**Kick-off: voice-controlled robot toy for young children**

Our customer is a toy company that sells through supermarkets and assembles on its own hand line. It needs a small talking robot that rolls about on wheels and obeys spoken commands, for children from three years. It plans 200,000 a year. This is a cheap product, so cost weighs on every choice.

**Play**
- It hears a few spoken commands, talks and sings. It also reacts to a button on its chest and to a hand on top or at either side of its head.
- It drives at about 0.2 m/s on hard floors and turns on the spot.
- Its arms can be tilted a little by hand and stay as set.
- It should look like a small space machine from all sides, back included.

**Limits**
- At most 110 mm long, 110 mm wide and 145 mm high, to suit the shelf box.
- At most 350 g with cells.
- It runs on 4.5 V from three AAA cells (IEC R03, up to 10.5 mm across and 44.5 mm long).

**Rough use**
- It stands on a board sloped at 8 degrees, facing any way.
- Children will hold the wheels while it drives, and push it along by hand. Neither may break the drive.
- An arm takes a child's pull of 50 N, and the chest button a push of 50 N.
- It is used indoors, dry, on floors and tables.

**Safety and service**
- EN 71-1 applies, here with its tests for under-threes too: drops from 0.85 m and a 90 N pull that may free no small part.
- EN 62115 applies. The cells are reached only with a tool, and the cover's fastener stays with the cover. A cell put in backwards must do no harm.
- The line tests each robot before it is closed. Returned robots must open with an ordinary screwdriver.

Processes and suppliers are open.

**Design reasoning**

**1. What driving and children ask of it**

I budget 300 g with cells, a weight of 2.94 N. An 8 degree slope asks 2.94 × sin 8° = 0.41 N, or 5.5 N mm at each of two 54 mm wheels. Starting at 0.7 m/s² adds 2.8 N mm. Play on the floor is therefore light work. The hard cases are a held wheel, a pulled arm and a fall.

**2. Two driven wheels and a tail**

Turning on the spot needs two separately driven wheels. A third, idle wheel trails 40.5 mm behind their axle, where cells and motors put the weight.

A castor loses. With 3 mm of trail, a 22 × 8.6 mm wheel sweeps a circle of 2 × √(14² + 4.3²) = 29 mm, as wide as the whole tail. A fixed wheel of hard acetal skids instead. It carries about 0.7 N, so at a friction of 0.3 a spin costs each drive wheel some 3 N mm.

Nothing props the robot in front. I estimate the centre of mass 9.5 mm behind the axle and 52 mm high, so it tips forward at atan(9.5/52) = 10 degrees. The front shell is therefore 1.6 mm thick and the rear one 2 mm. Braking lifts the tail at 9.81 × 9.5/52 = 1.8 m/s², so the processor ramps the speed over 0.3 s and rests before reversing.

**3. Motors side by side, cells lengthwise**

Size 130 brushed motors are cheap and strong enough. End to end, two need 2 × (9 + 25 + 1.5) = 71 mm with shafts and rear bosses, but the body is 66.6 mm wide between the wheels. They lie flat to flat instead, with shafts pointing opposite ways.

Laid across, the 48.4 mm cell bay would run into the gear cases, which stand 35.4 mm apart beside the axle. Lengthwise, the tray is 34.6 mm wide over its side walls and passes between them. A tilt of 20 degrees lifts its rear end over the tail wheel.

**4. From 12,000 rpm to a held wheel**

Four spur stages of module 0.5 (8:28, 9:30, 9:30, 10:32) give 124:1. At 75 rpm the wheels make 0.21 m/s, and the motor turns at 9,300 rpm of its free 12,000. Acetal and PA6 alternate, so no gear meshes with its own material.

| At one drive wheel | Torque |
|---|---|
| Slope and start together | 8 N mm |
| Tyre slips (1.1 N × 27 mm, friction 1) | 30 N mm |
| Motor at its 0.5 A limit (0.65 × 124 × 0.65) | 50 N mm |
| Clutch slips (estimate) | 120 N mm |

A child's hand can exceed all of these, so a clutch sits between axle and wheel. Two acetal leaves press noses into a ring of 20 notches. When it slips, the last gear sees 120/8 = 15 N on teeth 4.1 mm wide, about half of what I expect them to bear. The axle is moulded in one with that gear and runs greased in plain bores of 4.12 and 7.12 mm. Its screw clamps only the clutch, which leaves the wheel 0.25 mm of end play and free to slip.

**5. A seam that holds things**

Left and right shells would put a seam through face, chest button and speaker grille. I split the body into front and rear. Arms, gearbox and switch then drop into the open seam and are trapped when it closes. The rear shell's lip keeps the edges aligned. Six screws enter from behind: four in wells in the head, two through the lowest exhaust pipes.

**6. Arms that stay put and stay on**

Driven arms would add motors for no play that was asked for. Each arm turns by hand on a 6.6 mm journal, from 8 degrees down to 5 up. Two ribs stop a lug on it before the arm meets tyre or head.

A rubber pad presses on the lug with 4 N. Bare rubber would stick and spring the arm back, so the pad is faced with slippery film. At a friction of 0.15 it holds 0.15 × 4 × 7.65 = 4.6 N mm. The arm's own weight, about 2 g at 13 mm, asks 0.3 N mm.

The arms are of glass-filled PA6, about twice as strong as ABS. In ABS I estimate that an arm would bear 53 N without lasting damage, and the 90 N pull is 90/53 = 1.7 times that. In glass-filled PA6 it bears about 2 × 53 = 106 N.

**7. Cells behind a captive screw**

The cover hooks in front and has one M2 screw behind. The screw's 1.45 mm neck runs in a 1.6 mm hole that its thread can't drop through. Lips beside each plus contact hold a reversed cell 0.6 mm off it. A resettable fuse follows the power switch.

**8. Hearing, voice and wires**

The microphone sits in a rubber sleeve low on the chest, and the 36 mm speaker faces backward from the head, far from it. Copper foils inside crown and ears sense a hand.

The main board stands behind the face, so its two LEDs light the eyes directly. The processor has its own diode and 100 µF, which carry it through motor peaks. A zener takes what the motors generate when the toy is pushed.

No wire crosses a moving joint. Two combs hold the wires that pass between the shells off the seam, and slack loops let the shells part by 50 mm while plugged in. The five plugs all differ.

**9. Making 200,000 a year**

- Shells, covers, trim, drive wheels and caps: injection-moulded ABS, with draft and thin even walls. The face panel is smoked polycarbonate.
- Arms: injection-moulded PA6 with 30% glass fibre.
- Gears, gear cases, clutch and tail wheel: moulded acetal and PA6. The gears' gates lie in sunk wells or free end faces, where scars rub nothing.
- Tyres and hose: moulded TPE.
- Contacts: stamped brass, nickel-plated, with springs coiled from steel wire. Touch foils: blanked copper.
- Bought: motors, speaker, microphone, switches, LEDs, connectors, pins and screws.

**10. Assembly and service**

1. Fit pins, motors, gears and lids to the two gear cases, then screw the cases together.
2. Fit contacts and springs to the tray.
3. Fit grille, hose, exhausts, speaker and foils to the rear shell.
4. Fit trim, arm pads, mask, face panel, main board, button, chest board and microphone to the front shell, in that order.
5. Lay nut, tray, gearbox, switch and arms in the rear shell. Plug in and test.
6. Close the shells and drive six screws.
7. Add wheels with tyres, clutches, their screws and the caps.
8. Load the cells and close the cover, which carries the tail wheel.

For repair, take off the battery cover and undo the six screws. Work on the gears also needs the wheel caps prised off with a blade and the wheels removed.

**11. Check against the brief**

- Size: met, 99 × 96 × 129 mm over hose and wheel caps, within 110 × 110 × 145 mm.
- Mass: met by estimate, 300 g with cells against 350 g.
- Speed and turning: met by calculation, 0.21 m/s.
- Slope of 8 degrees: to be tested; the estimate is 10.
- Held or pushed wheels: to be tested, since clutch torque depends on moulding tolerances.
- Arms stay as set: to be tested; the calculated margin is large.
- Arm pull of 50 N: to be tested. I estimate that the arm itself bears 106 N without lasting damage; its seat in the ABS shells is not in that figure.
- Button push of 50 N: to be tested. The chest board sees 25 × 18.25/4.2 = 109 MPa, which FR4 bears, but the push also passes through the small switch and pulls on the board's two screws. Before release the switch's maker must rate it for 50 N, or the button must get feet that meet the board first.
- Drops, and the 90 N pull on hose, exhausts, drive wheels and tail wheel: to be tested. The exhausts, the speaker grille, the lower trim, the face panel and the tail wheel's keeper rely on glue; where it gives, snaps or screws must back it.
- The 90 N pull on the arms: to be tested. By estimate an arm bears 106/90 = 1.2 times the pull undamaged, a thin margin that again leaves out the seats. An arm that breaks off is small enough to choke a child, so before release the arms and their seats must hold 90 N in a test.
- Supply: met, three AAA cells of the largest size take 3 × 10.5 = 31.5 mm of the bay's 32.2 mm, and their 44.5 mm leaves 3.9 mm of its length for contacts and springs.
- Cell access by tool, captive fastener and reversed cell: met, by an M2 screw whose neck is held in a 1.6 mm hole, and a gap of 0.6 mm.
- Hearing commands, above all while the gears run, and sensing a hand through the shell: to be tested.
- The rest of EN 71-1, with the loudness of speech and song, and of EN 62115, with heating at held wheels and short circuits: to be tested.
- Test before closing: met, the wires reach with the shells 50 mm apart.
- Opening with a screwdriver: met for the shells; the wheel caps also need a blade.
- Look from all sides: to be tested with buyers; hose and exhausts dress the back.
- Cost: not costed; parts, tools and hand assembly must be priced before release.

Three weak spots remain. Backed against a wall, the robot can push itself onto its face. At hose height 2.94 × 9.5/57 = 0.49 N is enough, so this stays open: the motors' limit in reverse must drop below that push, or the front needs a prop, and the customer has yet to be asked which. The tail wheel skids in turns. At its lower stop an arm clears the tyre by an estimated 0.7 mm, and by only 0.1 mm with all play taken up; if moulding tolerances use that up, the 2 mm wide bevel on the tyre's inner side must widen.

design.py (build123d, millimetres) builds the pieces and their assembly, and ends with product, the parts list, where each made piece names the folder of its shop programs. Its other words: bodies: what moves as one, the first standing still; joins: how the copies of a body hold; joints: a tree, each at 0 in the pose drawn; holds_by: the pair that keeps a setting, or hand, or load; flexible: thin and springy; stops: copies that meet at the end of a range; couples: gears, screws, belts and cables; rolls: how it runs on the floor; springs: their two ends; cables: drawn only; order: each copy with the way it comes from, and how far; show: about six seconds of the product at work; along: threaded on before the wire is fixed; yearly: how many are made in a year; spec: the ratings, loads, sizes and flows of such a product; drives: what moves each axis. Part 1 of 3:

FILE: design.py
"""AT smart robot: a voice-controlled toy on two driven wheels and a tail wheel. x forward, y left, z up."""
import math
from functools import cache

from build123d import *


WALL = 2.0  # of the rear shell and the battery cover
FRONT_WALL = 1.6  # nothing props the robot in front, so all that lies ahead of the axle is kept light
THIN = 1.2  # of small mouldings and ribs
DRAFT = 0.7  # degrees
PLAY = 0.15  # between mouldings
SLOPE = math.tan(math.radians(DRAFT))

# Axes
AXLE_Z = 27
TAIL_X, TAIL_R = -40.5, 11

# Head. Each meridian: where it is fullest along x, its height or half width there, how late it falls away to the back, and its draft.
HEAD_BACK, HEAD_MID, HEAD_DOME = -56.2, 88, 2.6
HEAD_TOP, HEAD_BOTTOM, HEAD_SIDE = (14, 129.4, 2.98, 1.5), (0, 62.1, 3.72, 1.2), (0, 45.25, 2.9, 1.3)
HEAD_FULL = [(-57, 2.9, 3.0), (-42, 3.4, 3.3), (-20, 3.9, 3.6), (0, 4.2, 3.7), (14, 4.4, 3.6), (36, 4.1, 3.4)]  # x, squareness above and below
FACE_X, FACE_Z, FACE_ACROSS, FACE_UP = 31.2, 91.5, 220, 115  # the bulge on which the frame's crest lies: its apex and two radii
FRAME = [(-1.5, 6.4), (1.5, 0.7), (2.2, 0.15), (2.9, 0), (3.5, 0.2), (4.1, 1.0)]  # the frame's section: inset, depth under the bulge
SEAM = [(0, 0), (0, 109.6), (14.4, 111.8), (14.4, 140)]  # x, z of the step between the shells
SEAM_R, LIP, LAP = 2.4, 1.2, 1.25  # the rear shell's lip: its length and its depth under the skin

# Trunk: z, back, chest, squareness behind and in front
TRUNK = [(3.5, -30, 10.3, 2.2, 9), (7, -33, 15.8, 2.25, 10), (11, -36, 19.9, 2.35, 11), (18, -40.3, 23.9, 2.7, 11), (27, -43.2, 25.7, 3.1, 11),
         (37, -44, 25.3, 3.2, 9), (46, -44.3, 22.7, 3.2, 6), (55, -44.4, 19, 3.2, 4.4), (63, -44.5, 16.2, 3.2, 3.8), (75, -44.5, 13.5, 3.2, 3.6)]
NECK_Y, FLARE_Y, SIDE_Y = 28.2, 35.5, 33.3  # half widths: the neck, the flare to the wheels, and the flats that cut it
FLARE_Z, FLARE_R = 23, (17, 36)
FLOOR_Z, FLOOR_RISE = 4.7, 0.05  # at the seam, and rising to the back

# Hump, and the tail under it
HUMP_Z, HUMP_TOP, HUMP_X, HUMP_Y, HUMP_R = 30, 49, (-50.2, -47.6), (14.6, 12.6), 4  # back and half width at the foot and at the top
TAIL_TOP, TAIL_FLOOR, TAIL_HEEL, TAIL_GROOVE = 28.3, 3.9, 8.5, 1.5
TONGUE_Y, TONGUE_Z = 4.4, 26.3
SLOT_Y, ARCH_R = 4.9, 11.5  # the tail wheel's slot

# Screws for plastics, and their bosses
PILOT, PILOT_DRAFT, CLEAR, BOSS, WELL = 1.85, 0.55, 2.4, 4.8, 5.0
WELLS = [(27.5, 115.6), (28.5, 71)]  # y, z on each side of the head
WELL_FLOOR = 1.5
LOW_JOINT, WING_FOOT = (-8, -6), 8  # x of the tray's wings, between the shells' lowest bosses, and z of their feet

# Face
PANEL = (0.9, 2.0)  # depths under the bulge
MASK = (2.0, 3.0)
FACE_INSET = 4.1
MASK_POSTS, MASK_POST_X = [(y, z) for y in (-36, 36) for z in (82, 104)], 18
EYE_Y, EYE_Z, EYE_D = 23, 92.3, 5.6
BOARD_X, BOARD_Z, BOARD_SIZE, BOARD_T, BOARD_R = 10.5, 93, (60, 34), 1.0, 2  # its front face
BOARD_HOLES = [(0, -12), (0, 12)]
PH = {"series": "PH", "pitch": 2, "ends": 3.9, "width": 4.5, "header": 6, "mated": 8, "pin": 0.5, "hole": 0.75}  # JST PH
XH = {"series": "XH", "pitch": 2.5, "ends": 4.9, "width": 5.75, "header": 7, "mated": 9.8, "pin": 0.64, "hole": 1.0}  # JST XH
SOCKETS = {"supply": ((-23, -12.4), 2, XH), "motors": ((-11, -13), 4, PH), "chest": ((12, -13), 5, PH),
           "speaker": ((10, 13), 2, PH), "touch": ((20, 13), 3, PH)}  # place, ways and series: no two are alike
COMBS, COMB_X, COMB_SLOT = [(14, 69), (-20, 110)], -26, (1, 8)  # y, z of two slotted ribs that keep the wires off the seam
EYES, LED_PITCH, LED_STANDOFF = [(EYE_Y, EYE_Z - BOARD_Z), (-EYE_Y, EYE_Z - BOARD_Z)], 2.54, 8  # on the main board

# Chest
BUTTON_Z, BUTTON_SIZE, BUTTON_PROUD, BUTTON_TRAVEL = 45.6, (32, 20.5), 0.4, 0.75
CHEST_BOARD_X, CHEST_BOARD_SIZE, CHEST_BOARD_T, CHEST_SCREW_Y = 13, (50, 12), 1.6, 21.5
CHEST_PADS, WIRE_HOLE = [(9, 2.5), (12, 2.5)], 0.9
MIC_Z, MIC_X, MIC_SLOT, SLEEVE = 21.6, 22, (5.4, 1.5), (8, 4)
TRIM_R, TRIM_Y, TRIM_TOP, TRIM_X = (24.1, 25.7), 30, 12.2, 12.4  # radii about the axle
TRIM_GROOVES, TRIM_PITCH, TRIM_PEGS = 12, 3.5, (12, 10.2)
SCOOP = (15, 13.5, 15.5)  # over the trim: half width, foot and crown

# Back of the head
GRILLE_Z, GRILLE_SIZE, GRILLE_BALL, GRILLE_T = 97.8, (29, 10.4), (62, 88), 1.4  # the ball on which it lies: radius, height of centre
GRILLE_HOLE, GRILLE_PITCH, GRILLE_ROWS = 1.5, 2.5, (9, 10, 9)
SPEAKER_X, SPEAKER_D, SPEAKER_TAGS = -41, 36, 11.5
MARK = [(-3, 110), (3, 110), (0, 106.2)]  # a sunk triangle
PAD_SIZE, PAD_R, PAD_T, PAD_SLOPE = (14, 18), 3, 0.1, 2.3  # touch foils
CROWN_PAD, EAR_PAD = (-1, 126.1), (-10, 42.1, 89)

# Hose, arms, exhausts. The arms are swivelled by hand: no drive reaches them.
HOSE_CENTRE, HOSE_R, HOSE_ARC, HOSE_D, HOSE_RIBS = (-46, 57.4), 17.9, (126, 252), (7.3, 8.7), 26
COLLARS = [((-53.9, 74.4), 212, -46.5), ((-48.95, 39.6), 172, -46.2)]  # x, z of the seat, the way it faces, and x of the barb behind it
COLLAR_D, COLLAR_H, COLLAR_R = (12.2, 10.4), 3.6, 1
HOSE_NOTCH = (7, 78.2, -55.3)  # the arch over the upper collar: diameter, z, and x of its floor
PLUG_D, PLUG_CORE, BARB_D, BARB_L = 6.2, (2.8, 10.5), 8.4, 3.5  # a screw in each core keeps the barb from folding
ARM_Z, ARM_ROOT, ARM_BEND, ARM_TIP, ARM_D, ARM_SHOULDER = 59, 29.4, 6, 25.7, 8.6, 7.6
ARM_RING, ARM_SWING = (8.7, 13.2, 9.6, 0.25), (-8, 5)  # from, to, diameter and the step at its edges; degrees down and up
ARM_SEAT, ARM_JOURNAL = (26.1, 28.1), 6.6  # y of the journal's ends, and its diameter
ARM_FLANGE, ARM_LUG = (9, 2), (7.2, 2.6, 3)  # diameter and thickness; reach, half height and thickness of the lug between the stops
ARM_LUG_R = math.hypot(*ARM_LUG[:2])  # the lug's end is an arc about the pivot, from corner to corner
ARM_SPINE = 3.6  # height of the rib that carries the lug across the flange
ARM_PAD, PAD_SQUEEZE = (3, 2), 0.4  # a rubber pad presses on the lug with 4 N; its slippery face lets the lug slide, so the arm stays as set
ARM_PAD_AT = (ARM_LUG_R + ARM_PAD[1] - PAD_SQUEEZE, ARM_SEAT[0] - ARM_LUG[2] / 2)  # x and y of its seat
PIPE_Y, PIPE_D, PIPE_LIP, PIPE_BORE, PIPE_ROUND = 23, 7.6, (6.6, 2.2), 4.8, (0.9, 0.5)
PIPES = [(28.8, -40.9, -26.5), (19.7, -38.7, -24.5), (10.6, -36.6, -16.5)]  # z, x of the mouth, x of the socket's floor
PIPE_WEBS = (-32.2, -28.2)  # x where they begin

# Wheels. Wheel, tyre and cap share a frame: z outward from the tyre's inner face, the lens on +x.
TYRE_Y, TYRE_W, TYRE_RIBS, TREAD, RIM_D = 35, 8, 72, 0.6, 48.6
TYRE_SHOULDER = (0.8, 2)  # depth and width of the bevel on its inner side
RIM_BORE, RIM_KEYS, WHEEL_FOOT = RIM_D - 3, 6, -1.0
CAP_D, CAP_H, CAP_WALL = 52.2, 5.1, 1.5
HOOK_Y, HOOK_R, HOOK_T, HOOK_BARB, HOOK_Z = (8.6, 13), 22, 1.1, 0.6, 2  # four hooks: 40 N pushes the cap on, a blade prises it off
LENS, LENS_ANGLE, DIMPLE = (17.4, 20.4, 25), 48, (20.9, 5.8, 1.9)  # lens: radius of chord and of crown, length; dimple: radius, length, width
LENS_BACKING = (LENS[0] - CAP_WALL, 0.6)  # the cap's wall steps in behind the lens, one wall ahead of its chord: x and depth of the step
STUB_D, STUB_FLATS, STUB_SPAN, HUB_D = 5.8, 4.2, (39.7, 42.7), 9.2  # the axle's end: round in the wheel's hub, two flats in the clutch
HUB_PLAY = 0.25  # the wheel's end play: its screw clamps only the clutch, so the wheel is free to slip
# Slip clutch: two leaves press their noses into a notched ring on the wheel. They ride out at 0.12 N m, half of what the last teeth bear
NOTCHES, NOTCH_R, NOTCH_RAMP, SPOKE_H = 20, (6.2, 7.3, 8), 40, 3  # radii of the ring's bore, roots and crests
LEAF, LEAF_Y, LEAF_END, NOSE_W, NOSE_PRELOAD = (30, 1.2, 4), 9, 1.6, 2, 0.15  # span, thickness and height
TAIL_W, TAIL_PIN = 8.6, (2, 14)
KEEPER_X, KEEPER_T = -26.6, 1.6  # the fork under the tail pin: its front end and its thickness

# Gearbox: in its frame x runs from the axle to the motors, and z outward along the axle
GEARBOX_LEAN = 120
MODULE, SHIFT, BACKLASH = 0.5, 0.4, 0.1
MESHES = [(8, 28), (9, 30), (9, 30), (10, 32)]  # 124:1
MOTOR_AT, MOTOR_FACE, TRAIN_TURNS = (23, -7.8), 14.5, (85, 163)
CASE_TOP, PLATFORM, LID_LOW, LID_HIGH, LID_END, LID_KEY = 20.5, 17.7, 23.9, 28.1, 33.2, 10
WHEEL_SPANS = [(16.5, 17.9), (18.4, 20.4), (20.9, 23.0), (23.5, 27.6)]  # the last teeth bear 25 MPa when the clutch slips
GEAR_ENDS = [(16.5, 20.6), (18.4, 23.2), (20.9, 27.9), (17.9, 33.4)]  # the first gear's thrust pad keeps its teeth off the motor's boss
PINION_SPAN, JOURNALS, RUN = (16.3, 20.3), (4, 7), 0.2  # RUN: the play at each end of a gear
GEAR_PIN, PIN_FEET = (1.5, 12), (14.3, 14.3, 17.7)  # the pins are pressed into the case, and the lid steadies their tops
PRESS, SNUG, BORE_PLAY, JOURNAL_PLAY = 0.02, 0.05, 0.08, 0.12  # on the diameter: no centre distance moves by more than 0.11
GATE_D, GATE_RING, GATE_WELL = 0.7, 3.6, (1.8, 0.4)  # three pin gates on each gear's web, sunk so that their scars rub nothing
CASE_GROW, CASE_FLOOR = 1.7, MOTOR_FACE + THIN  # the case's outside, counted from the motors
LID_SCREWS, LID_T, CASE_LUG = [(31.3, -9), (24, 13.8), (18, -13.8)], 1.3, (25.5, 19.8)  # the first head lies behind the right arm's flange
POST_AT, POST_D, POST_TOP = (-12.3, 0), 4.4, 24.4  # the lid's pilot, beside the axle, with its fourth screw
PEG_AT, PEG = (30.3, 12), (2, 3)  # clocks the lid

# Battery bay for three AAA cells (IEC R03, 10.5 x 44.5): in its frame x runs along the cells and z = 0 is their underside
BAY_AT, BAY_TILT, BAY_SIZE, BAY_RIM, BAY_ROOF = (-14.4, 15.5), 20, (48.4, 32.2), 3, 10.8
CELL_PITCH, CELL_Z, CELL_L, CELL_D = 10.6, 5.5, 44.3, 10.3
CONTACT_T, CONTACT_W, CONTACT_R, CONTACT_FOOT, TAG, TAG_HOLE_D = 0.3, 9.2, 0.6, 2.6, (3.2, 4.9), 1.1
TAG_HOLE = (0, BAY_ROOF - CELL_Z + TAG[1] - TAG[0] / 2)
PIP_D, PIP_H = 1.6, 0.5  # a pip meets each plus pole and centres each spring
MINUS_ENDS = [(-1, -1), (1, 0), (-1, 1)]  # the wall (front 1, rear -1) and the cell
POLE_GAP, LIP_H = 4.0, 3  # a lip on each side of a plus pole holds a reversed cell 0.6 off the pip
SPRING = {"wire": 0.3, "outer": 3.4, "active_coils": 4, "free_length": 6.5, "fitted_length": round(BAY_SIZE[0] - CELL_L - 2 * CONTACT_T - PIP_H, 1)}
TRAY_RIB_Y = 7.2  # the shells' ribs that back the tray's ends when a cell is pushed in
COVER_Y, COVER_X, COVER_SCREW, LEDGE_Z, TOE = 17.3, 10.2, (-43.3, 10.3), 7.6, (5, 1.4)
CAPTIVE_L, CAPTIVE_NECK, CAPTIVE_WEB = 12, (1.45, 7.5), (21.5, 23, 1.6)  # the M2 screw's neck runs in a web (z, z, hole) that its thread can't drop through
NUT_SLOT, NUT_BOSS = (4.1, 1.7), 5.3  # for an ISO 4032 M2 nut; the tray's tongue shuts it in
SWITCH_AT, SWITCH_SIZE, SWITCH_TRAVEL, SWITCH_LEVER, SWITCH_PITCH = (0, 28.5, 12), (10, 5, 5), 2, (2, 3), 2.54

# Bought parts
MOTOR_D, MOTOR_FLATS, MOTOR_L, MOTOR_CAP, MOTOR_SHAFT, MOTOR_BOSS, MOTOR_TAB = 20.1, 15.1, 25, 5, 2, 6.15, 6.6  # size 130
TACT_H, TACT_TRAVEL, TACT_LEGS = 5, 1, (6.5, 4.5)
TACT_TOP = TACT_H - TACT_TRAVEL + BUTTON_TRAVEL  # held a little way in, so that the button never rattles

UP = (Align.CENTER, Align.CENTER, Align.MIN)
DOWN = (Align.CENTER, Align.CENTER, Align.MAX)
BAY = Location((BAY_AT[0], 0, BAY_AT[1]), (0, BAY_TILT, 0))
SIDES = (-1, 1)  # right, left


def polar(radius, angle, about=(0, 0)):
    return about[0] + radius * math.cos(math.radians(angle)), about[1] + radius * math.sin(math.radians(angle))


def pin(d, start, end, draft=DRAFT):
    """A round boss or hole, d across at start, that narrows toward end."""
    way = Vector(end) - Vector(start)
    place = Plane(start, z_dir=way)
    if not draft:
        return Solid.make_cylinder(d / 2, way.length, place)
    return Solid.make_cone(d / 2, d / 2 - way.length * math.tan(math.radians(draft)), way.length, place)


def pin_x(d, y, z, x0, x1, draft=DRAFT):
    return pin(d, (x0, y, z), (x1, y, z), draft)


def pin_z(d, at, z0, z1, draft=DRAFT):
    return pin(d, (*at, z0), (*at, z1), draft)


def pin_y(d, x, z, y0, y1):
    return Solid.make_cylinder(d / 2, abs(y1 - y0), Plane((x, min(y0, y1), z), x_dir=(0, 0, 1), z_dir=(0, 1, 0)))


def lead_in(d, at, z, depth):
    """A chamfer at the mouth of a hole; depth is negative where the hole goes down."""
    return pin_z(d + 2 * abs(depth), at, z, z + depth, 45)


def nosed(d, at, z0, z1, nose=0.4):
    """A pin with a chamfered end."""
    neck = z1 - math.copysign(nose, z1 - z0)
    return pin_z(d, at, z0, neck) + pin_z(d - 2 * SLOPE * abs(neck - z0), at, neck, z1, 35)


def block(xs, ys, zs):
    return Solid.make_box(*(abs(b - a) for a, b in (xs, ys, zs)), Plane((min(xs), min(ys), min(zs))))


def rib(xs, ys, zs, way="x", slope=SLOPE):
    """A block that has its sizes at the first value along way and grows by the draft toward the second."""
    spans, k = [xs, ys, zs], "xyz".index(way)

    def end(at, grow):
        (a0, a1), (b0, b1) = [(min(s) - grow, max(s) + grow) for i, s in enumerate(spans) if i != k]
        return Wire.make_polygon([(*p[:k], at, *p[k:]) for p in ((a0, b0), (a1, b0), (a1, b1), (a0, b1))])
    return Solid.make_loft([end(spans[k][0], 0), end(spans[k][1], slope * abs(spans[k][1] - spans[k][0]))], ruled=True)


def prism(outline, plane, start, end):
    """A sketch pushed along the plane's normal from start to end."""
    return Solid.extrude(plane.offset(start) * outline.faces()[0], plane.z_dir * (end - start))


def drafted(outline, plane, start, end, grow=0.0, slope=SLOPE):
    """The same with draft: outline(g) is the sketch grown by g, and it narrows toward end."""
    return Solid.make_loft([plane.offset(at) * outline(g).faces()[0].outer_wire()
                            for at, g in ((start, grow), (end, grow - slope * abs(end - start)))], ruled=True)


def polygon(points):
    return Face(Wire.make_polygon(points))


def hexagon(flats, at=(0, 0), turn=30):
    return polygon([polar(flats / math.sqrt(3), turn + 60 * k, at) for k in range(6)])


def oblong(length, width, at=(0, 0)):
    with BuildSketch() as outline:
        with Locations(at):
            SlotOverall(length, width)
    return outline.sketch


def rounded(length, width, radius, at=(0, 0)):
    with BuildSketch() as outline:
        with Locations(at):
            RectangleRounded(length, width, radius)
    return outline.sketch


def segment(a, crown, b):
    """What lies between an arc and its chord."""
    return Face(Wire([Edge.make_three_point_arc(a, crown, b), Edge.make_line(b, a)]))


def drum(radius, x=0, z=AXLE_Z, half=40):
    """A cylinder across the robot, its seam at the top."""
    return Solid.make_cylinder(radius, 2 * half, Plane((x, -half, z), x_dir=(0, 0, 1), z_dir=(0, 1, 0)))


def along(rows, at):
    """A row of the table at that place, on a smooth curve through its rows."""
    k = max(0, min(len(rows) - 2, sum(r[0] <= at for r in rows) - 1))
    rate = lambda i: [(b - a) / (rows[min(i + 1, len(rows) - 1)][0] - rows[max(i - 1, 0)][0])
                      for a, b in zip(rows[max(i - 1, 0)], rows[min(i + 1, len(rows) - 1)])]
    h = rows[k + 1][0] - rows[k][0]
    t = (at - rows[k][0]) / h
    return [(1 + 2 * t) * (1 - t) ** 2 * a + t * (1 - t) ** 2 * h * p + t * t * (3 - 2 * t) * b + t * t * (t - 1) * h * q
            for a, b, p, q in zip(rows[k], rows[k + 1], rate(k), rate(k + 1))][1:]


def squircle(angle, n):
    """A point of the unit superellipse: n = 2 is a circle, 6 nearly a square."""
    c, s = math.cos(angle), math.sin(angle)
    r = (abs(c) ** n + abs(s) ** n) ** (-1 / n)
    return r * c, r * s


def ring(points):
    return Wire([Edge.make_spline(points, periodic=True, parameters=list(range(len(points) + 1)))])


def turns(count, start=-math.pi / 2):
    return [start + 2 * math.pi * k / count for k in range(count)]


def sunk(spot, u, angle, depth):
    """The point that lies depth under a skin."""
    normal = (spot(u, angle + 0.01) - spot(u, angle - 0.01)).cross(spot(u + 0.02, angle) - spot(u - 0.02, angle)).normalized()
    return spot(u, angle) - normal * depth


def head_spot(x, angle):
    def meridian(crest, size, late, draft):
        drop = math.tan(math.radians(draft)) * (math.hypot(x - crest, 2.5) - 2.5)  # both ways from a rounded crest
        return (size - math.copysign(drop, size)) * (1 - (max(crest - x, 0) / (crest - HEAD_BACK)) ** late) ** (1 / HEAD_DOME)

    above = math.sin(angle) > 0
    crest, z, *fall = HEAD_TOP if above else HEAD_BOTTOM
    y, up = squircle(angle, along(HEAD_FULL, x)[0 if above else 1])
    return Vector(x, y * meridian(*HEAD_SIDE), HEAD_MID + abs(up) * meridian(crest, z - HEAD_MID, *fall))


def trunk_spot(z, angle):
    back, chest, behind, before = along(TRUNK, z)
    front = math.cos(angle) > 0
    x, y = squircle(angle, before if front else behind)
    x *= chest if front else -back
    t = min(max((FLARE_R[1] - math.hypot(min(x, 0), max(z - FLARE_Z, 0.5 * (FLARE_Z - z)))) / (FLARE_R[1] - FLARE_R[0]), 0), 1)
    return Vector(x, y * (NECK_Y + (FLARE_Y - NECK_Y) * t * t * (3 - 2 * t) - SLOPE * abs(x)), z)


@cache
def head(depth=0.0):
    """The head, or what lies depth under its skin. It runs on past the face."""
    stations = [HEAD_BACK + d for d in (0.06, 0.35, 1.1, 2.5, 4.7, 7.7, 11.3, 15.5, 20, 25, 30.5, 36, 41.5, 47, 52, 56.2, 60.5, 65.5, 70.2, 75, 80, 85, 90)]
    rows = [[sunk(head_spot, x, a, depth) for a in turns(40)] for x in stations]
    for k in (0, -1):
        rows[k] = [Vector(rows[k][0].X, p.Y, p.Z) for p in rows[k]]
    return Solid.make_loft([ring(r) for r in rows])


def trunk_limit(depth, floor):
    """The flats behind the wheels and the floor, drafted both ways from the seam."""
    def cut(x):
        y, z = SIDE_Y - depth - SLOPE * abs(x), floor + depth + (SLOPE * x if x > 0 else -FLOOR_RISE * x)
        return Wire.make_polygon([(x, -y, z), (x, y, z), (x, y, 90), (x, -y, 90)])
    return Solid.make_loft([cut(-60), cut(0), cut(40)], ruled=True)


@cache
def trunk_skin(depth=0.0):
    low, high = TRUNK[0][0], TRUNK[-1][0]
    levels = [low + (high - low) * (k / 19) ** 1.25 for k in range(20)]
    rows = [[sunk(trunk_spot, z, a, depth) for a in turns(64, math.pi)] for z in levels]
    for k, z in ((0, low + depth / 2), (-1, high)):
        rows[k] = [Vector(p.X, p.Y, z) for p in rows[k]]
    return Solid.make_loft([ring(r) for r in rows])


@cache
def trunk(depth=0.0):
    return trunk_skin(depth) & trunk_limit(depth, FLOOR_Z)


def face_ring(inset, depth=None, x=None):
    """The head's outline at the face, drawn in by inset: on the face's bulge less depth, or flat at x."""
    points = [sunk(head_spot, 26, a, inset) for a in turns(40)]
    return ring([Vector(x if depth is None else face_x(p.Y, p.Z, depth), p.Y, p.Z) for p in points])


def face_x(y, z, depth):
    reach = FACE_ACROSS - FACE_UP + math.sqrt((FACE_UP - depth) ** 2 - (z - FACE_Z) ** 2)
    return FACE_X - FACE_ACROSS + math.sqrt(reach ** 2 - y * y)


@cache
def behind_face(depth):
    """All that lies more than depth behind the face's bulge."""
    low, apex, high = ((face_x(0, z, depth), z) for z in (FACE_Z - 50, FACE_Z, FACE_Z + 50))
    with BuildPart() as bulge:
        with BuildSketch(Plane.XZ):
            with BuildLine():
                ThreePointArc(low, apex, high)
                Polyline(high, (-80, high[1]), (-80, low[1]), low)
            make_face()
        revolve(axis=Axis((FACE_X - FACE_ACROSS, 0, 0), (0, 0, 1)), revolution_arc=50)
    return bulge.part.rotate(Axis((FACE_X - FACE_ACROSS, 0, 0), (0, 0, 1)), -25)


@cache
def skin(depth=0.0):
    return head(depth) + trunk(depth)


@cache
def hump(depth=0.0):
    (foot, top), (wide, narrow) = HUMP_X, HUMP_Y
    low = HUMP_Z + min(depth, 0.4)
    with BuildPart() as body:
        add(prism(polygon([(-34, low - 0.2), (foot + depth, low), (top + depth, HUMP_TOP - depth), (-34, HUMP_TOP + 5 - depth)]), Plane.XZ, -20, 20))
        with BuildSketch(Plane.YZ.offset(-33)):
            Polygon((-wide + depth, HUMP_Z - 3), (wide - depth, HUMP_Z - 3), (narrow - depth, HUMP_TOP + 7), (-narrow + depth, HUMP_TOP + 7), align=None)
        extrude(amount=-20, taper=DRAFT, mode=Mode.INTERSECT)
        fillet([e for e in body.edges() if e.center().Z > low + 1 and e.center().X < -35], HUMP_R - depth)
    return body.part


@cache
def tail(depth=0.0):
    back, floor, half = HUMP_X[0] - 0.2 + depth, TAIL_FLOOR + depth, HUMP_Y[0] - depth
    with BuildPart() as body:
        with BuildSketch(Plane.XY.offset(HUMP_Z + 1)):
            Polygon((back, -half), (-22, -half - 0.35), (-22, half + 0.35), (back, half), align=None)
        extrude(amount=floor - HUMP_Z - 1, taper=DRAFT)
        fillet(body.faces().sort_by(Axis.Z)[0].edges().sort_by(Axis.X)[0], TAIL_HEEL - depth)
        fillet([e for e in body.edges() if abs(e.center().Y) > 5 and e.center().Z < HUMP_Z and e.center().X < -23], HUMP_R - depth)
    return body.part


@cache
def behind_seam(shift):
    """All that lies behind the stepped seam, moved back by shift."""
    (x0, z0), (_, z1), (x1, z2), (_, z3) = SEAM
    with BuildSketch() as side:
        Polygon((-90, z0 - 20), (x0 - shift, z0 - 20), (x0 - shift, z1 + shift * 0.85),
                (x1 - shift, z2 + shift * 0.85), (x1 - shift, z3 + 20), (-90, z3 + 20), align=None)
        fillet([v for v in side.vertices() if abs(v.Y - z1 - shift * 0.85) < 0.01], SEAM_R + shift)
        fillet([v for v in side.vertices() if abs(v.Y - z2 - shift * 0.85) < 0.01], SEAM_R - shift)
    return prism(side.sketch, Plane.XZ, -80, 80)


def grille_ball(depth):
    radius, z = GRILLE_BALL
    return Solid.make_sphere(radius - depth, Plane((HEAD_BACK + radius, 0, z)))


def collar_cone(k, diameters, start, end):
    """A cone on the axis of a hose collar, from start to end, counted outward from its seat."""
    (x, z), facing, _ = COLLARS[k]
    dx, dz = polar(1, facing)
    return Solid.make_cone(diameters[0] / 2, diameters[1] / 2, end - start, Plane((x + dx * start, 0, z + dz * start), x_dir=(-dz, 0, dx), z_dir=(dx, 0, dz)))


def fairing():
    """The swelling of the head round the hose."""
    return collar_cone(0, (24.5, 14), -6, 0)


def seam_openings():
    """Where gearbox, arms and switch pass between the shells."""
    yield prism(hexagon(LID_KEY + SNUG, (0, AXLE_Z)), Plane.XZ, -40, 40)
    yield pin_y(ARM_JOURNAL + JOURNAL_PLAY, 0, ARM_Z, -ARM_ROOT, ARM_ROOT)
    for side in SIDES:  # a seat for the arm's shoulder
        yield pin_y(ARM_SHOULDER + 2 * PLAY, 0, ARM_Z, side * (ARM_SEAT[1] - 0.03), side * (ARM_ROOT + 0.5))
    half = SWITCH_LEVER[0] / 2 + 0.4
    yield block((-half - SWITCH_TRAVEL / 2, half + SWITCH_TRAVEL / 2), (SWITCH_AT[1] - half, SWITCH_AT[1] + half), (0, SWITCH_AT[2] - SWITCH_SIZE[2] + 0.5))


def switch_seat(way):
    """Ribs round the power switch, in the shell on that side of the seam."""
    (_, y, top), (length, width, high) = SWITCH_AT, SWITCH_SIZE
    yield rib((0, way * 30), (y - width / 2 - 1.5, y - width / 2 - 0.2), (4, top - high + 0.7), slope=SLOPE * 0.75)
    yield rib((way * (length / 2 + 0.2), way * 30), (y - 0.65, y + 0.65), (4, top - 1.5), slope=SLOPE * 0.75)
    yield rib((0, way * 30), (y + 0.9, SIDE_Y + 2), (top + 0.2, top + 1.5), slope=SLOPE * 0.75)


def arm_stops(side):
    """Two ribs in the front shell, which the arm's lug meets before the arm meets tyre or head."""
    (reach, half, thick), start = ARM_LUG, ARM_FLANGE[0] / 2 + 0.3
    for way, angle in zip(SIDES, ARM_SWING):
        x, z = polar(way * half, angle + 90, polar(reach, angle, (0, ARM_Z)))
        face = z + way * SLOPE * (x - start)
        yield rib((start, 22), (side * (ARM_SEAT[0] - thick), side * NECK_Y), (face, face + way * FRONT_WALL))


def wing_seat(side):
    """A ledge under the tray's wing, and a tapered key in its fork."""
    y, (back, front) = side * PIPE_Y, LOW_JOINT
    return [rib((front, -30), (y - 2.4, y + 2.4), (3, WING_FOOT - 0.05)),
            rib((front - 0.3, back - 0.6), (y - 0.9, y + 0.9), (WING_FOOT - 0.5, WING_FOOT + 0.9), slope=0.18)]


def comb(y, z):
    """The wires are pressed into its slot, one behind the other."""
    wide, deep = COMB_SLOT
    slot = rib((COMB_X - deep, COMB_X), (y - wide / 2, y + wide / 2), (z - 2, z + 2))
    mouth = rib((COMB_X - 1, COMB_X), (y - wide / 2, y + wide / 2), (z - 2, z + 2), slope=0.7)
    return rib((COMB_X, -56), (y - 3, y + 3), (z - THIN / 2, z + THIN / 2), slope=SLOPE * 0.75) - [slot, mouth]


def hose_notch(grow=0.0):
    d, z, floor = HOSE_NOTCH
    return pin_x(d + 2 * grow, 0, z, floor + grow, -62, -2)


def tray_ribs(end):
    """Two ribs over the battery tray's front (1) or rear (-1) edge."""
    x, _, z = (BAY * Location((end * (BAY_SIZE[0] / 2 + THIN), 0, BAY_ROOF + THIN + 0.2))).position
    shape = ([(x - 2.5, z + 0.9), (x + 0.3, z - 0.1), (x + 0.3, 11), (30, 11), (30, z + 6), (x - 2.5, z + 3.2)] if end > 0 else
             [(x + 0.8, z), (-52, z - 0.25), (-52, z + 10), (x + 0.8, z + 2)])
    return [prism(polygon(shape), Plane.XZ, -20, 20) & rib((x - end * 3, end * 60), (y - THIN / 2, y + THIN / 2), (0, 60)) for y in (-TRAY_RIB_Y, TRAY_RIB_Y)]


def pipe_sockets(side, grow):
    """The three pipes and the webs between them, grown by grow, as the rear shell's cavity forms them."""
    for z, mouth, floor in PIPES:
        yield pin_x(PIPE_D + 2 * grow, side * PIPE_Y, z, floor + (grow if grow > PLAY else 0), -48, -DRAFT)
    for (high, _, floor), (low, _, _) in zip(PIPES, PIPES[1:]):
        yield rib((floor + (grow if grow > PLAY else 0), -48), (side * (PIPE_Y - 1.4 - grow), side * (PIPE_Y + grow)), (low, high))


def screw_wells(grow=0.0):
    """The six wells in the rear shell, grown by grow."""
    for side in SIDES:
        for y, z in WELLS:
            yield pin_x(WELL + 2 * grow, side * y, z, min(grow, WELL_FLOOR) - WELL_FLOOR - 0.1, -58, -DRAFT)
        yield pin_x(WELL + 2 * grow - 0.2, side * PIPE_Y, PIPES[2][0], LOW_JOINT[0] + min(grow, WELL_FLOOR) - WELL_FLOOR, -40, -DRAFT)


def grille_outline(grow):
    return oblong(GRILLE_SIZE[0] + 2 * grow, GRILLE_SIZE[1] + 2 * grow, (0, GRILLE_Z))


def grille_recess(grow=0.0):
    return drafted(grille_outline, Plane.YZ, -60, -45, 0.2 + grow) - grille_ball(0.3 + GRILLE_T + grow)


def pad_places():
    """The three touch foils: on the crown and in the ears. Their z points into the head."""
    (x, z), (ear_x, ear_y, ear_z) = CROWN_PAD, EAR_PAD
    c, s = polar(1, PAD_SLOPE)
    return [Plane((x, 0, z), x_dir=(c, 0, s), z_dir=(s, 0, -c)).location,
            *(Plane((ear_x, side * ear_y, ear_z), x_dir=(c, side * s, 0), z_dir=(s, -side * c, 0)).location for side in SIDES)]


def door_opening(x):
    """The battery cover's way through the rear shell's back and the floor, as far forward as x."""
    return rib((-60, x), (-COVER_Y, COVER_Y), (0, TAIL_TOP - 0.15))


def make_rear_shell():
    nut_x, nut_y = COVER_SCREW
    with BuildPart() as room:  # what the core forms: the hollow, less all that stands in it
        add([skin(WALL), hump(WALL)])
        add(list(screw_wells(WELL_FLOOR)), mode=Mode.SUBTRACT)
        for side in SIDES:
            add(list(pipe_sockets(side, 1.3)), mode=Mode.SUBTRACT)
            for (y, z), wall_z in zip(WELLS, (132, 60)):  # webs tie the wells to the wall
                add(rib((-0.1, -50), (side * y - 0.6, side * y + 0.6), (z, wall_z)), mode=Mode.SUBTRACT)
            add(rib((LOW_JOINT[0] - 0.5, -30), (side * PIPE_Y - 2.5, side * PIPE_Y + 2.5), (3, PIPES[2][0])), mode=Mode.SUBTRACT)
            add(wing_seat(side), mode=Mode.SUBTRACT)
        add(pin_x(SPEAKER_D + 2.6, 0, GRILLE_Z, SPEAKER_X + 2.5, -58, -DRAFT) - pin_x(SPEAKER_D + 0.3, 0, GRILLE_Z, SPEAKER_X + 3, SPEAKER_X)
            - pin_x(SPEAKER_D - 1.4, 0, GRILLE_Z, SPEAKER_X + 1, -59), mode=Mode.SUBTRACT)  # the speaker's seat
        add(grille_recess(1.4), mode=Mode.SUBTRACT)
        for (_, z), _, barb in COLLARS:
            add(pin_x(PLUG_D + 3.6, 0, z, barb, -58, -DRAFT), mode=Mode.SUBTRACT)
            add(pin_x(BARB_D + 0.1, 0, z, barb, SPEAKER_X + 3, -DRAFT))
        for place in pad_places():  # flat lands for the foils
            add(place * rib((PAD_SIZE[0] / 2 + 0.5, -25), (-PAD_SIZE[1] / 2 - 0.5, PAD_SIZE[1] / 2 + 0.5), (0, -3), slope=0), mode=Mode.SUBTRACT)
        add(rib((nut_x + NUT_BOSS, -52), (nut_y - 3.4, nut_y + 6), (TAIL_TOP - 1, HUMP_Z + 3.1)), mode=Mode.SUBTRACT)
        add([*switch_seat(-1), *tray_ribs(-1), *(comb(*at) for at in COMBS)], mode=Mode.SUBTRACT)
    with BuildPart() as shell:
        add([skin(), hump(), fairing()])
        add(behind_seam(0.1), mode=Mode.INTERSECT)
        add(tail(TAIL_GROOVE) & block((-60, -36), (-20, 20), (TAIL_TOP - 2, HUMP_Z + 0.3)))  # the groove over the tail
        gaps = [block((0, 3), (-40, 40), (z - half, z + half)) for z, half in ((AXLE_Z, (LID_KEY + PLAY) / math.sqrt(3)), (ARM_Z, ARM_JOURNAL / 2 + PLAY))]
        add((skin(LAP) - behind_seam(1) - gaps) & behind_seam(-LIP))  # the lip
        add(room.part, mode=Mode.SUBTRACT)
        add(door_opening(2), mode=Mode.SUBTRACT)
        add(block((HUMP_X[0], HUMP_X[0] + 1.8), (-TONGUE_Y, TONGUE_Y), (TONGUE_Z, HUMP_Z + 0.1)))
        add(list(screw_wells()), mode=Mode.SUBTRACT)
        for side in SIDES:
            add(list(pipe_sockets(side, 0.12)), mode=Mode.SUBTRACT)
            add([pin_x(CLEAR, side * y, z, -12, 2, 0) for y, z in (*WELLS, (PIPE_Y, PIPES[2][0]))], mode=Mode.SUBTRACT)
        window = lambda g: oblong(GRILLE_SIZE[0] - 4.6 + 2 * g, GRILLE_SIZE[1] - 2.4 + 2 * g, (0, GRILLE_Z))
        add([grille_recess(), drafted(window, Plane.YZ, -49, -60)], mode=Mode.SUBTRACT)
        add([hose_notch(), *(pin_x(PLUG_D + 0.1, 0, z, barb, -59, -DRAFT) for (_, z), _, barb in COLLARS)], mode=Mode.SUBTRACT)
        add(prism(polygon(MARK), Plane.YZ, -60, -45) - head(0.7), mode=Mode.SUBTRACT)
        (flats, high), mouth = NUT_SLOT, nut_x + NUT_BOSS + 1
        add([prism(hexagon(flats, COVER_SCREW, 0), Plane.XY, HUMP_Z, HUMP_Z + high),  # the nut slides in from the front
             rib((nut_x, mouth), (nut_y - flats / 2, nut_y + flats / 2), (HUMP_Z, HUMP_Z + high))], mode=Mode.SUBTRACT)
        add(rib((nut_x - 1.15, mouth), (nut_y - 1.15, nut_y + 1.15), (TAIL_TOP - 2, HUMP_Z + 4)), mode=Mode.SUBTRACT)
        add(list(seam_openings()), mode=Mode.SUBTRACT)
    return shell.part


@cache
def face_recess():
    """Rounds the frame and sinks the face into it."""
    nose = Solid.make_loft([face_ring(-6, x=45), *(face_ring(*p) for p in FRAME), face_ring(FACE_INSET + 0.1, x=14)], ruled=True)
    return nose - (behind_face(MASK[1]) & prism(Face(face_ring(FACE_INSET - 1, x=0)).moved(Plane.YZ.location.inverse()), Plane.YZ, 10, 40))


def button_outline(grow):
    return Face(ring([Vector(y * (BUTTON_SIZE[0] / 2 + grow), BUTTON_Z + z * (BUTTON_SIZE[1] / 2 + grow)) for y, z in (squircle(a, 4.2) for a in turns(32))]))


def trim_outline(grow):
    y, top = TRIM_Y + grow, TRIM_TOP + grow
    with BuildSketch() as outline:
        with BuildLine():
            Spline((-y, 3), (-y + 1.2, top - 4.6), (-y + 5, top - 1.7), (-y + 14, top - 0.35), (0, top),
                   (y - 14, top - 0.35), (y - 5, top - 1.7), (y - 1.2, top - 4.6), (y, 3))
            Line((y, 3), (-y, 3))
        make_face()
    return outline.sketch


def trim_recess(grow=0.0):
    return drafted(trim_outline, Plane.YZ, 30, TRIM_X - 0.1 - grow, grow + 0.32) - drum(TRIM_R[0] - grow)


def scoop(grow=0.0):
    half, foot, crown = SCOOP
    return prism(segment((-half - 3 * grow, foot - grow), (0, crown + grow), (half + 3 * grow, foot - grow)), Plane.YZ, 15, 30) - drum(TRIM_R[0] - grow)


def mask_sockets(grow=0.0):
    return [pin_x(BOSS - 0.1 + 2 * grow, y, z, MASK_POST_X - grow, 32, -DRAFT) for y, z in MASK_POSTS]


def boss_cores(grow=0.0):
    """The head's four long bosses are cored from the front, under the eye mask."""
    return [pin_x(2.5 + 2 * grow, side * y, z, 9.5 - grow, 32, -DRAFT) for side in SIDES for y, z in WELLS]


def floor_opening():
    return rib((COVER_X + 0.2, -3), (-COVER_Y - 0.2, COVER_Y + 0.2), (0, LEDGE_Z + 1))


def make_front_shell():
    low_z = PIPES[2][0]
    with BuildPart() as room:
        add([head(FRONT_WALL) & behind_face(MASK[1] + 1.3), trunk(FRONT_WALL)])
        add(mask_sockets(1.3), mode=Mode.SUBTRACT)
        add(block((COVER_X + 0.2, 30), (-40, 40), (0, SCOOP[2] + 1.2)) - drum(TRIM_R[0] - 1.8), mode=Mode.SUBTRACT)  # backs the trim's recess
        add(block((COVER_X + 0.2, 20), (-COVER_Y, COVER_Y), (0, LEDGE_Z)), mode=Mode.SUBTRACT)  # the cover's toes rest here
        add(pin_x(SLEEVE[0] + 2.6, 0, MIC_Z, MIC_X - SLEEVE[1], 30, -DRAFT)
            - pin_x(SLEEVE[0] - 0.2, 0, MIC_Z, MIC_X - SLEEVE[1] - 0.5, MIC_X), mode=Mode.SUBTRACT)
        for side in SIDES:
            add(pin_x(BOSS, side * CHEST_SCREW_Y, BUTTON_Z, CHEST_BOARD_X, 30, -DRAFT), mode=Mode.SUBTRACT)
            add(rib((0, 20), (side * (ARM_SEAT[0] + PLAY), side * NECK_Y), (ARM_Z - 4.6, ARM_Z + 4)), mode=Mode.SUBTRACT)  # a land for the arm's flange
            add([*arm_stops(side), pin_x(ARM_PAD[0] + 0.6, side * ARM_PAD_AT[1], ARM_Z, ARM_PAD_AT[0], 20, -DRAFT)], mode=Mode.SUBTRACT)
            add(rib((2, 20), (side * PIPE_Y - 0.9, side * PIPE_Y + 0.9), (3, low_z)), mode=Mode.SUBTRACT)
            for (y, z), wall_z, start in zip(WELLS, (132, 60), (SEAM[2][0] + 1, 3)):
                add(rib((start, 30), (side * y - 0.6, side * y + 0.6), (z, wall_z)), mode=Mode.SUBTRACT)
        add([*switch_seat(1), *tray_ribs(1)], mode=Mode.SUBTRACT)
    with BuildPart() as shell:
        add(skin() - behind_seam(-0.1))
        add([face_recess(), room.part], mode=Mode.SUBTRACT)
        add(skin(LAP - 0.1) & behind_seam(-LIP - 0.2), mode=Mode.SUBTRACT)  # rebate for the rear shell's lip
        for side in SIDES:
            add([pin_x(BOSS + 0.2, side * y, z, -0.1, face_x(y, z, MASK[1] + 0.7), -DRAFT) for y, z in WELLS])
            add(pin_x(BOSS - 0.4, side * PIPE_Y, low_z, LOW_JOINT[1], 20, -DRAFT) & drum(TRIM_R[0] - 0.5))
            add([pin_x(PILOT, side * y, z, -0.1, 8.8, PILOT_DRAFT) for y, z in WELLS], mode=Mode.SUBTRACT)
            add(pin_x(PILOT, side * PIPE_Y, low_z, LOW_JOINT[1], 3, PILOT_DRAFT), mode=Mode.SUBTRACT)
            add(pin_x(PILOT, side * CHEST_SCREW_Y, BUTTON_Z, CHEST_BOARD_X, CHEST_BOARD_X + 5.9, PILOT_DRAFT), mode=Mode.SUBTRACT)
            add(pin_x(2.1, side * TRIM_PEGS[0], TRIM_PEGS[1], 11, 25, 0), mode=Mode.SUBTRACT)
            add(prism(rounded(1, 7, 0.45, (side * 31.2, 18.5)), Plane.YZ, 15, 30) - trunk_skin(0.35), mode=Mode.SUBTRACT)  # a nick by each wheel
        add([*mask_sockets(), *boss_cores()], mode=Mode.SUBTRACT)
        add([pin_x(CLEAR, y, z, MASK_POST_X - 3, MASK_POST_X + 1, 0) for y, z in MASK_POSTS], mode=Mode.SUBTRACT)
        window = lambda g: rounded(2 * EYE_Y + 16 + 2 * g, 42 + 2 * g, 13 + g, (0, BOARD_Z + 1.5))
        add(drafted(window, Plane.YZ, 20, 32), mode=Mode.SUBTRACT)  # the mask's tubes and posts reach through
        add(drafted(button_outline, Plane.YZ, 10, 30, 0.35), mode=Mode.SUBTRACT)
        add([prism(oblong(*MIC_SLOT, (0, MIC_Z)), Plane.YZ, MIC_X - 1, 28),
             drafted(lambda g: oblong(MIC_SLOT[0] + 2 * g, MIC_SLOT[1] + 2 * g, (0, MIC_Z)), Plane.YZ, 26, 24.2, 1.7, 1)], mode=Mode.SUBTRACT)
        add([trim_recess(), scoop()], mode=Mode.SUBTRACT)
        add([floor_opening(), block((COVER_X, COVER_X + 2.6), (-8.2, 8.2), (LEDGE_Z, LEDGE_Z + 2.2))], mode=Mode.SUBTRACT)
        add(list(seam_openings()), mode=Mode.SUBTRACT)
    return shell.part


def face_plate(depths):
    """A curved plate that fills the frame, between two depths under the bulge."""
    return (Solid.extrude(Face(face_ring(FACE_INSET + 0.25, x=15)), (20, 0, 0)) & behind_face(depths[0])) - behind_face(depths[1])


def make_face_panel():
    with BuildPart() as panel:
        add(face_plate(PANEL))
    return panel.part


def make_eye_mask():
    posts = [*((-x, BOARD_Z + y, BOARD_X) for x, y in BOARD_HOLES), *((y, z, MASK_POST_X) for y, z in MASK_POSTS)]  # for the main board, and to the shell
    with BuildPart() as mask:
        add(face_plate(MASK))
        add([pin_x(EYE_D + 2.9, side * EYE_Y, EYE_Z, BOARD_X, 32, -DRAFT) & behind_face(MASK[0] + 0.5) for side in SIDES])
        add([pin_x(BOSS - 0.4, y, z, x, face_x(y, z, MASK[0] + 0.55), -DRAFT) for y, z, x in posts])
        add([pin_x(EYE_D + 0.9, side * EYE_Y, EYE_Z, BOARD_X, 32, 1.2) for side in SIDES], mode=Mode.SUBTRACT)
        add([pin_x(PILOT, y, z, x, face_x(y, z, MASK[1] + 0.15), PILOT_DRAFT) for y, z, x in posts], mode=Mode.SUBTRACT)
    return mask.part


def make_grille():
    with BuildPart() as grille:
        add((prism(grille_outline(0), Plane.YZ, -60, -45) & grille_ball(0.3)) - grille_ball(0.3 + GRILLE_T))
        with BuildSketch(Plane.YZ.offset(-60)):
            for row, count in enumerate(GRILLE_ROWS, -1):
                with Locations((0, GRILLE_Z + row * GRILLE_PITCH * 0.87)), GridLocations(GRILLE_PITCH, 0, count, 1):
                    Circle(GRILLE_HOLE / 2)
        extrude(amount=15, mode=Mode.SUBTRACT)
    return grille.part


def make_chest_button():
    plunger = CHEST_BOARD_X + TACT_TOP
    with BuildPart() as button:
        add(drafted(button_outline, Plane.YZ, 10, 30, 0.1) & trunk_skin(-BUTTON_PROUD))
        add(prism(button_outline(1.5), Plane.YZ, 10, 30) & trunk_skin(FRONT_WALL + 0.02))  # the flange
        add(trunk_skin(FRONT_WALL + THIN), mode=Mode.SUBTRACT)
        add(drafted(button_outline, Plane.YZ, 9, 30, -1.3) & trunk_skin(1.0), mode=Mode.SUBTRACT)
        add(pin_x(2.4, 0, BUTTON_Z, plunger, 22.5, -DRAFT))  # bears on the tact switch
        with Locations(*[(along(TRUNK, 39)[1] + BUTTON_PROUD + 0.35, y, 39) for y in (-4.8, 0, 4.8)]):
            Sphere(0.8, mode=Mode.SUBTRACT)
    return button.part

def make_lower_trim():
    with BuildPart() as trim:
        add((drafted(trim_outline, Plane.YZ, TRIM_X, 30) & drum(TRIM_R[1])) - drum(TRIM_R[0] + 0.02))
        add([rib((TRIM_X - 1, 30), (y - 0.7, y + 0.7), (0, 9), slope=SLOPE) - drum(TRIM_R[1] - 0.65)
             for y in (TRIM_PITCH * (k - (TRIM_GROOVES - 1) / 2) for k in range(TRIM_GROOVES))], mode=Mode.SUBTRACT)
        add([pin_x(2, side * TRIM_PEGS[0], TRIM_PEGS[1], 14.6, 20, 0) & drum(TRIM_R[0] + 0.5) for side in SIDES])
    return trim.part


def make_left_arm():
    """Its origin lies on the pivot, in the robot's middle plane."""
    y, (start, end, wide, step), r = ARM_ROOT + ARM_BEND, ARM_RING, ARM_D / 2
    (inside, outside), (flange, thick), (reach, half, lug) = ARM_SEAT, ARM_FLANGE, ARM_LUG

    def hoop(angle):
        """It swells from the shoulder to the forearm."""
        across = Plane((*polar(ARM_BEND, 180 - angle, (ARM_BEND, ARM_ROOT)), 0), x_dir=(*polar(1, 180 - angle), 0), z_dir=(*polar(1, 90 - angle), 0))
        return Wire.make_circle(r - (r - ARM_SHOULDER / 2) * math.cos(math.radians(angle)), across)

    with BuildPart() as arm:
        add(Solid.make_loft([hoop(a) for a in (0, 22.5, 45, 67.5, 90)]))  # the elbow
        with BuildSketch():
            with BuildLine():
                Polyline((ARM_TIP, y), (ARM_BEND, y), (ARM_BEND, y + r), (start, y + r), (start + step, y + r + step))
                ThreePointArc((start + step, y + r + step), ((start + end) / 2, y + wide / 2), (end - step, y + r + step))
                Polyline((end - step, y + r + step), (end, y + r), (ARM_TIP - r, y + r))
                RadiusArc((ARM_TIP - r, y + r), (ARM_TIP, y), r)
            make_face()
        revolve(axis=Axis((0, y, 0), (1, 0, 0)))
        add(Solid.extrude(Face(hoop(0)), (0, outside - ARM_ROOT, 0)))  # the shoulder
        add(pin_y(ARM_JOURNAL, 0, 0, inside - 0.5, outside))
        for way in SIDES:  # flange and lug, which also bears an outward pull
            add([rib((-flange, flange), (inside - thick, inside - SLOPE * flange / 2), (way * flange / 2, 0), "z") & pin_y(flange, 0, 0, 0, outside),
                 rib((ARM_JOURNAL / 2 - 0.5, reach + 1), (inside - lug, inside - SLOPE * half), (way * half, 0), "z") & pin_y(2 * ARM_LUG_R, 0, 0, 0, outside),
                 rib((-ARM_JOURNAL / 2, ARM_JOURNAL / 2), (inside - lug + 0.1, inside - 1), (way * ARM_SPINE / 2, 0), "z")])
        add(drafted(lambda g: rounded(1.6 + 2 * g, 4 + 2 * g, 0.6 + g, (0, NECK_Y + 0.4)), Plane.XY, -6, 1.2), mode=Mode.SUBTRACT)
        elbow = Wire([Edge.make_three_point_arc(*(polar(ARM_BEND, a, (ARM_BEND, ARM_ROOT)) for a in (170, 130, 90))),
                      Edge.make_line((ARM_BEND, y), (12.2, y))])
        add(drafted(lambda g: Face(elbow.offset_2d(1.3 + g)), Plane.XY, -6, 1.6), mode=Mode.SUBTRACT)  # cored from below
        add(drafted(lambda g: oblong(8 + 2 * g, 3.2 + 2 * g, (19, y)), Plane.XY, -6, 2.2), mode=Mode.SUBTRACT)
    return arm.part


def make_right_arm():
    with BuildPart() as arm:
        add(make_left_arm().mirror(Plane.XZ))
    return arm.part


def hose_cores(grow=0.0):
    d, deep = PLUG_CORE
    return [pin_x(d + 2 * grow, 0, z, barb + BARB_L + 3, min(x - 2.2, barb + BARB_L - deep) - grow) for (x, z), _, barb in COLLARS]


def make_hose():
    def hoop(angle, d):
        (x, z), (dx, dz) = polar(HOSE_R, angle, HOSE_CENTRE), polar(1, angle + 90)
        return Wire.make_circle(d / 2, Plane((x, 0, z), x_dir=(dz, 0, -dx), z_dir=(dx, 0, dz)))

    (first, last), (root, crest) = HOSE_ARC, HOSE_D
    pitch = (last - first) / HOSE_RIBS
    hoops = [hoop(first + pitch * (k + f), d) for k in range(HOSE_RIBS) for f, d in ((0, root), (0.3, crest), (0.7, crest))]
    with BuildPart() as hose:
        add(Solid.make_loft([hoop(first - 4, root), *hoops, hoop(last, root), hoop(last + 3, root)], ruled=True))
        for k, ((x, z), _, barb) in enumerate(COLLARS):
            collar = collar_cone(k, COLLAR_D, 0, COLLAR_H)
            add(collar.fillet(COLLAR_R, collar.edges().filter_by(GeomType.CIRCLE).sort_by(SortBy.RADIUS)[:1]))
            add([pin_x(PLUG_D, 0, z, x - 2, barb + 0.05, 0), pin_x(BARB_D, 0, z, barb + 0.05, barb + 1, 0), pin_x(BARB_D, 0, z, barb + 1, barb + BARB_L, 25)])
        add(hose_cores(), mode=Mode.SUBTRACT)
    return hose.part


def make_left_exhaust():
    parting, (lip_d, lip), (long, deep) = PIPES[0][2], PIPE_LIP, PIPE_ROUND
    with BuildPart() as exhaust:
        for z, mouth, floor in PIPES:
            slim = PIPE_D / 2 - SLOPE * (parting - mouth - lip)
            behind = [(floor, PIPE_D / 2 - SLOPE * (floor - parting))] if floor > parting else []
            with BuildSketch(Plane.XY.offset(z).shift_origin((0, PIPE_Y, z))):
                with BuildLine():
                    Polyline((mouth, lip_d / 2 - deep), (mouth, 0), (floor, 0), *behind, (parting, PIPE_D / 2), (mouth + lip + long, slim))
                    TangentArc((mouth + lip + long, slim), (mouth + lip, lip_d / 2), tangent=(-1, -SLOPE))  # the shoulder
                    Line((mouth + lip, lip_d / 2), (mouth + long, lip_d / 2))
                    TangentArc((mouth + long, lip_d / 2), (mouth, lip_d / 2 - deep), tangent=(-1, -SLOPE))
                make_face()
            revolve(axis=Axis((0, PIPE_Y, z), (1, 0, 0)))
        for (high, _, floor), (low, _, _), start in zip(PIPES, PIPES[1:], PIPE_WEBS):  # webs, sunk in the shell
            add([rib((x, parting), (PIPE_Y - 1.3, PIPE_Y - 0.1), (low, high)) for x in (start, floor) if x != parting])
        for z, mouth, floor in PIPES[:2]:  # blind behind their mouths
            add([pin_x(PIPE_BORE - 0.2, PIPE_Y, z, mouth, mouth + 3), pin_x(PIPE_BORE, PIPE_Y, z, floor, mouth + 3 + THIN)], mode=Mode.SUBTRACT)
        z, mouth, floor = PIPES[2]  # open: a shell screw goes in through it
        add([pin_x(PIPE_BORE - 0.2, PIPE_Y, z, parting, end, -DRAFT) for end in (mouth, floor)], mode=Mode.SUBTRACT)
    return exhaust.part


def make_right_exhaust():
    with BuildPart() as exhaust:
        add(make_left_exhaust().mirror(Plane.XZ))
    return exhaust.part


def wheel_slot(grow=0.0):
    """The tail wheel's room in the battery cover, open below and behind."""
    r = ARCH_R + grow
    with BuildSketch() as side:
        with BuildLine():
            CenterArc((TAIL_X, TAIL_R), r, 0, 90)
            Polyline((TAIL_X, TAIL_R + r), (TAIL_X - 1 + grow, TAIL_R + r), (TAIL_X - 1.2 + grow, 32),
                     (-60, 32), (-60, 0), (TAIL_X + r + 0.15, 0), (TAIL_X + r, TAIL_R))
        make_face()
    return prism(side.sketch, Plane.XZ, -10, 10) & rib((-70, -20), (-SLOT_Y + 0.2 - grow, SLOT_Y - 0.2 + grow), (TAIL_TOP + 5, -1), "z")


def cover_well(grow=0.0):
    return pin_z(WELL - 0.5 + 2 * grow, COVER_SCREW, CAPTIVE_WEB[0] + grow, 0, -DRAFT)


def keeper_shape(grow=0.0):
    """A fork that lies flush in the cover's floor, and two posts that reach up to the tail pin."""
    r, half, top = TAIL_PIN[0] / 2 + grow, TAIL_PIN[1] / 2 + 0.1 + grow, TAIL_FLOOR + KEEPER_T
    return [block((TAIL_X - r - 0.05, KEEPER_X + grow), (-half - 0.05, half + 0.05), (TAIL_FLOOR - grow, top)),
            rib((TAIL_X - r + 0.03, TAIL_X + r - 0.03), (-half + 0.03, half - 0.03), (TAIL_R - TAIL_PIN[0] / 2 - 0.03, top), "z")]


def pin_seats():
    """Half-round seats, open below. The keeper fills the way in."""
    r, half = TAIL_PIN[0] / 2 + 0.02, TAIL_PIN[1] / 2 + 0.12
    return [drum(r, TAIL_X, TAIL_R, half), rib((TAIL_X - r, TAIL_X + r), (-half, half), (TAIL_R, TAIL_FLOOR + 1), "z"), keeper_shape(0.05)[0]]


def make_pin_keeper():
    with BuildPart() as keeper:
        add(keeper_shape())
        add(rib((-50, TAIL_X + ARCH_R + 0.15), (-SLOT_Y - 0.15, SLOT_Y + 0.15), (TAIL_FLOOR, TAIL_R), "z"), mode=Mode.SUBTRACT)
    return keeper.part


def wheel_notch():
    """Bares the tail wheel's sides, behind and below."""
    notch = rib((-55, TAIL_X - 2.5), (-7.2, 7.2), (TAIL_R + 4, 0), "z")
    return notch - drum(TAIL_R - 2.8, TAIL_X, TAIL_R + 2.3) - rib((TAIL_X - TAIL_R + 2.75, TAIL_X), (-9, 9), (TAIL_R + 2.3, TAIL_R + 5), "z", 0)


def cover_body(depth, half):
    return (trunk_skin(depth) & rib((-60, COVER_X + depth), (-half + 0.3, half - 0.3), (TAIL_FLOOR + depth, TAIL_TOP + 2), "z", SLOPE)) + tail(depth)


def make_battery_cover():
    toe_z = LEDGE_Z + 0.2
    with BuildPart() as room:
        add(cover_body(WALL, COVER_Y - THIN))
        add([wheel_slot(1.1), pin_z(WELL + 2, COVER_SCREW, TAIL_TOP + 1, 0, -DRAFT)], mode=Mode.SUBTRACT)
        add(block((TAIL_X, KEEPER_X + THIN), (-TAIL_PIN[1] / 2 - 1.4, TAIL_PIN[1] / 2 + 1.4), (0, TAIL_FLOOR + KEEPER_T + THIN)), mode=Mode.SUBTRACT)
        add(rib((-55, COVER_SCREW[0] + 2.7), (SLOT_Y, 16), (TAIL_TOP + 3, 0), "z")
            - rib((-56, COVER_SCREW[0] - 3.6), (SLOT_Y + 1.2, 17), (TAIL_R + 7, TAIL_TOP + 4), "z"), mode=Mode.SUBTRACT)
        add(rib((-55, TAIL_X + 2.8), (-TAIL_PIN[1] / 2 - 1.4, TAIL_PIN[1] / 2 + 1.4), (TAIL_R + 6, 0), "z"), mode=Mode.SUBTRACT)  # cheeks for the pin
        for k in (-1, 0, 1):  # a rib under each cell
            add(rib((-36, 8), (k * CELL_PITCH - 0.5, k * CELL_PITCH + 0.5), (TAIL_TOP, 0), "z")
                & BAY * block((-40, 40), (-20, 20), (-30, 0)), mode=Mode.SUBTRACT)
    with BuildPart() as cover:
        add(cover_body(0, COVER_Y) & block((-60, COVER_X), (-20, 20), (0, TAIL_TOP)))
        add(room.part, mode=Mode.SUBTRACT)
        add(BAY * block((-40, 40), (-20, 20), (BAY_RIM - 0.3, 40))
            & block((-37.8, 20), (-20, 20), (0, 40)), mode=Mode.SUBTRACT)  # the sides end under the tray's rim
        for side in SIDES:  # toes that hook over the front shell's ledge
            add(prism(polygon([(7.5, TAIL_FLOOR + 1), (COVER_X, TAIL_FLOOR + 1), (COVER_X, toe_z), (COVER_X + 1.8, toe_z),
                               (COVER_X + 2.3, toe_z + 0.5), (COVER_X + 2.3, toe_z + TOE[1]), (7.9, toe_z + TOE[1])]),
                      Plane.XZ, (side * CELL_PITCH - TOE[0]) / 2, (side * CELL_PITCH + TOE[0]) / 2))
        add([wheel_slot(), wheel_notch(), cover_well(), *pin_seats()], mode=Mode.SUBTRACT)
        low, high, hole = CAPTIVE_WEB  # the undone screw's thread drops into the pocket over the web
        add([pin_z(hole, COVER_SCREW, low, high, 0), pin_z(3.6, COVER_SCREW, high, TAIL_TOP + 1, -DRAFT)], mode=Mode.SUBTRACT)
    return cover.part


def wing(side):
    """One of the tray's two forks, which the shells' lowest bosses clamp between them."""
    y, z, r = PIPE_Y, PIPES[2][0], CLEAR / 2
    outline = [(COVER_Y - 0.6, 19.5), (COVER_Y + 0.7, 19.5), (y + 2.4, 13.7), (y + 2.6, WING_FOOT), (y + r + 0.1, WING_FOOT),
               (y + r, z + r / 2), (y + r / 2, z + r), (y - r / 2, z + r), (y - r, z + r / 2),
               (y - r - 0.1, WING_FOOT), (COVER_Y + 0.9, WING_FOOT), (COVER_Y + 0.3, 16.2), (COVER_Y - 0.6, 16.4)]
    return BAY.inverse() * prism(polygon([(side * y, z) for y, z in outline]), Plane.YZ, *LOW_JOINT)
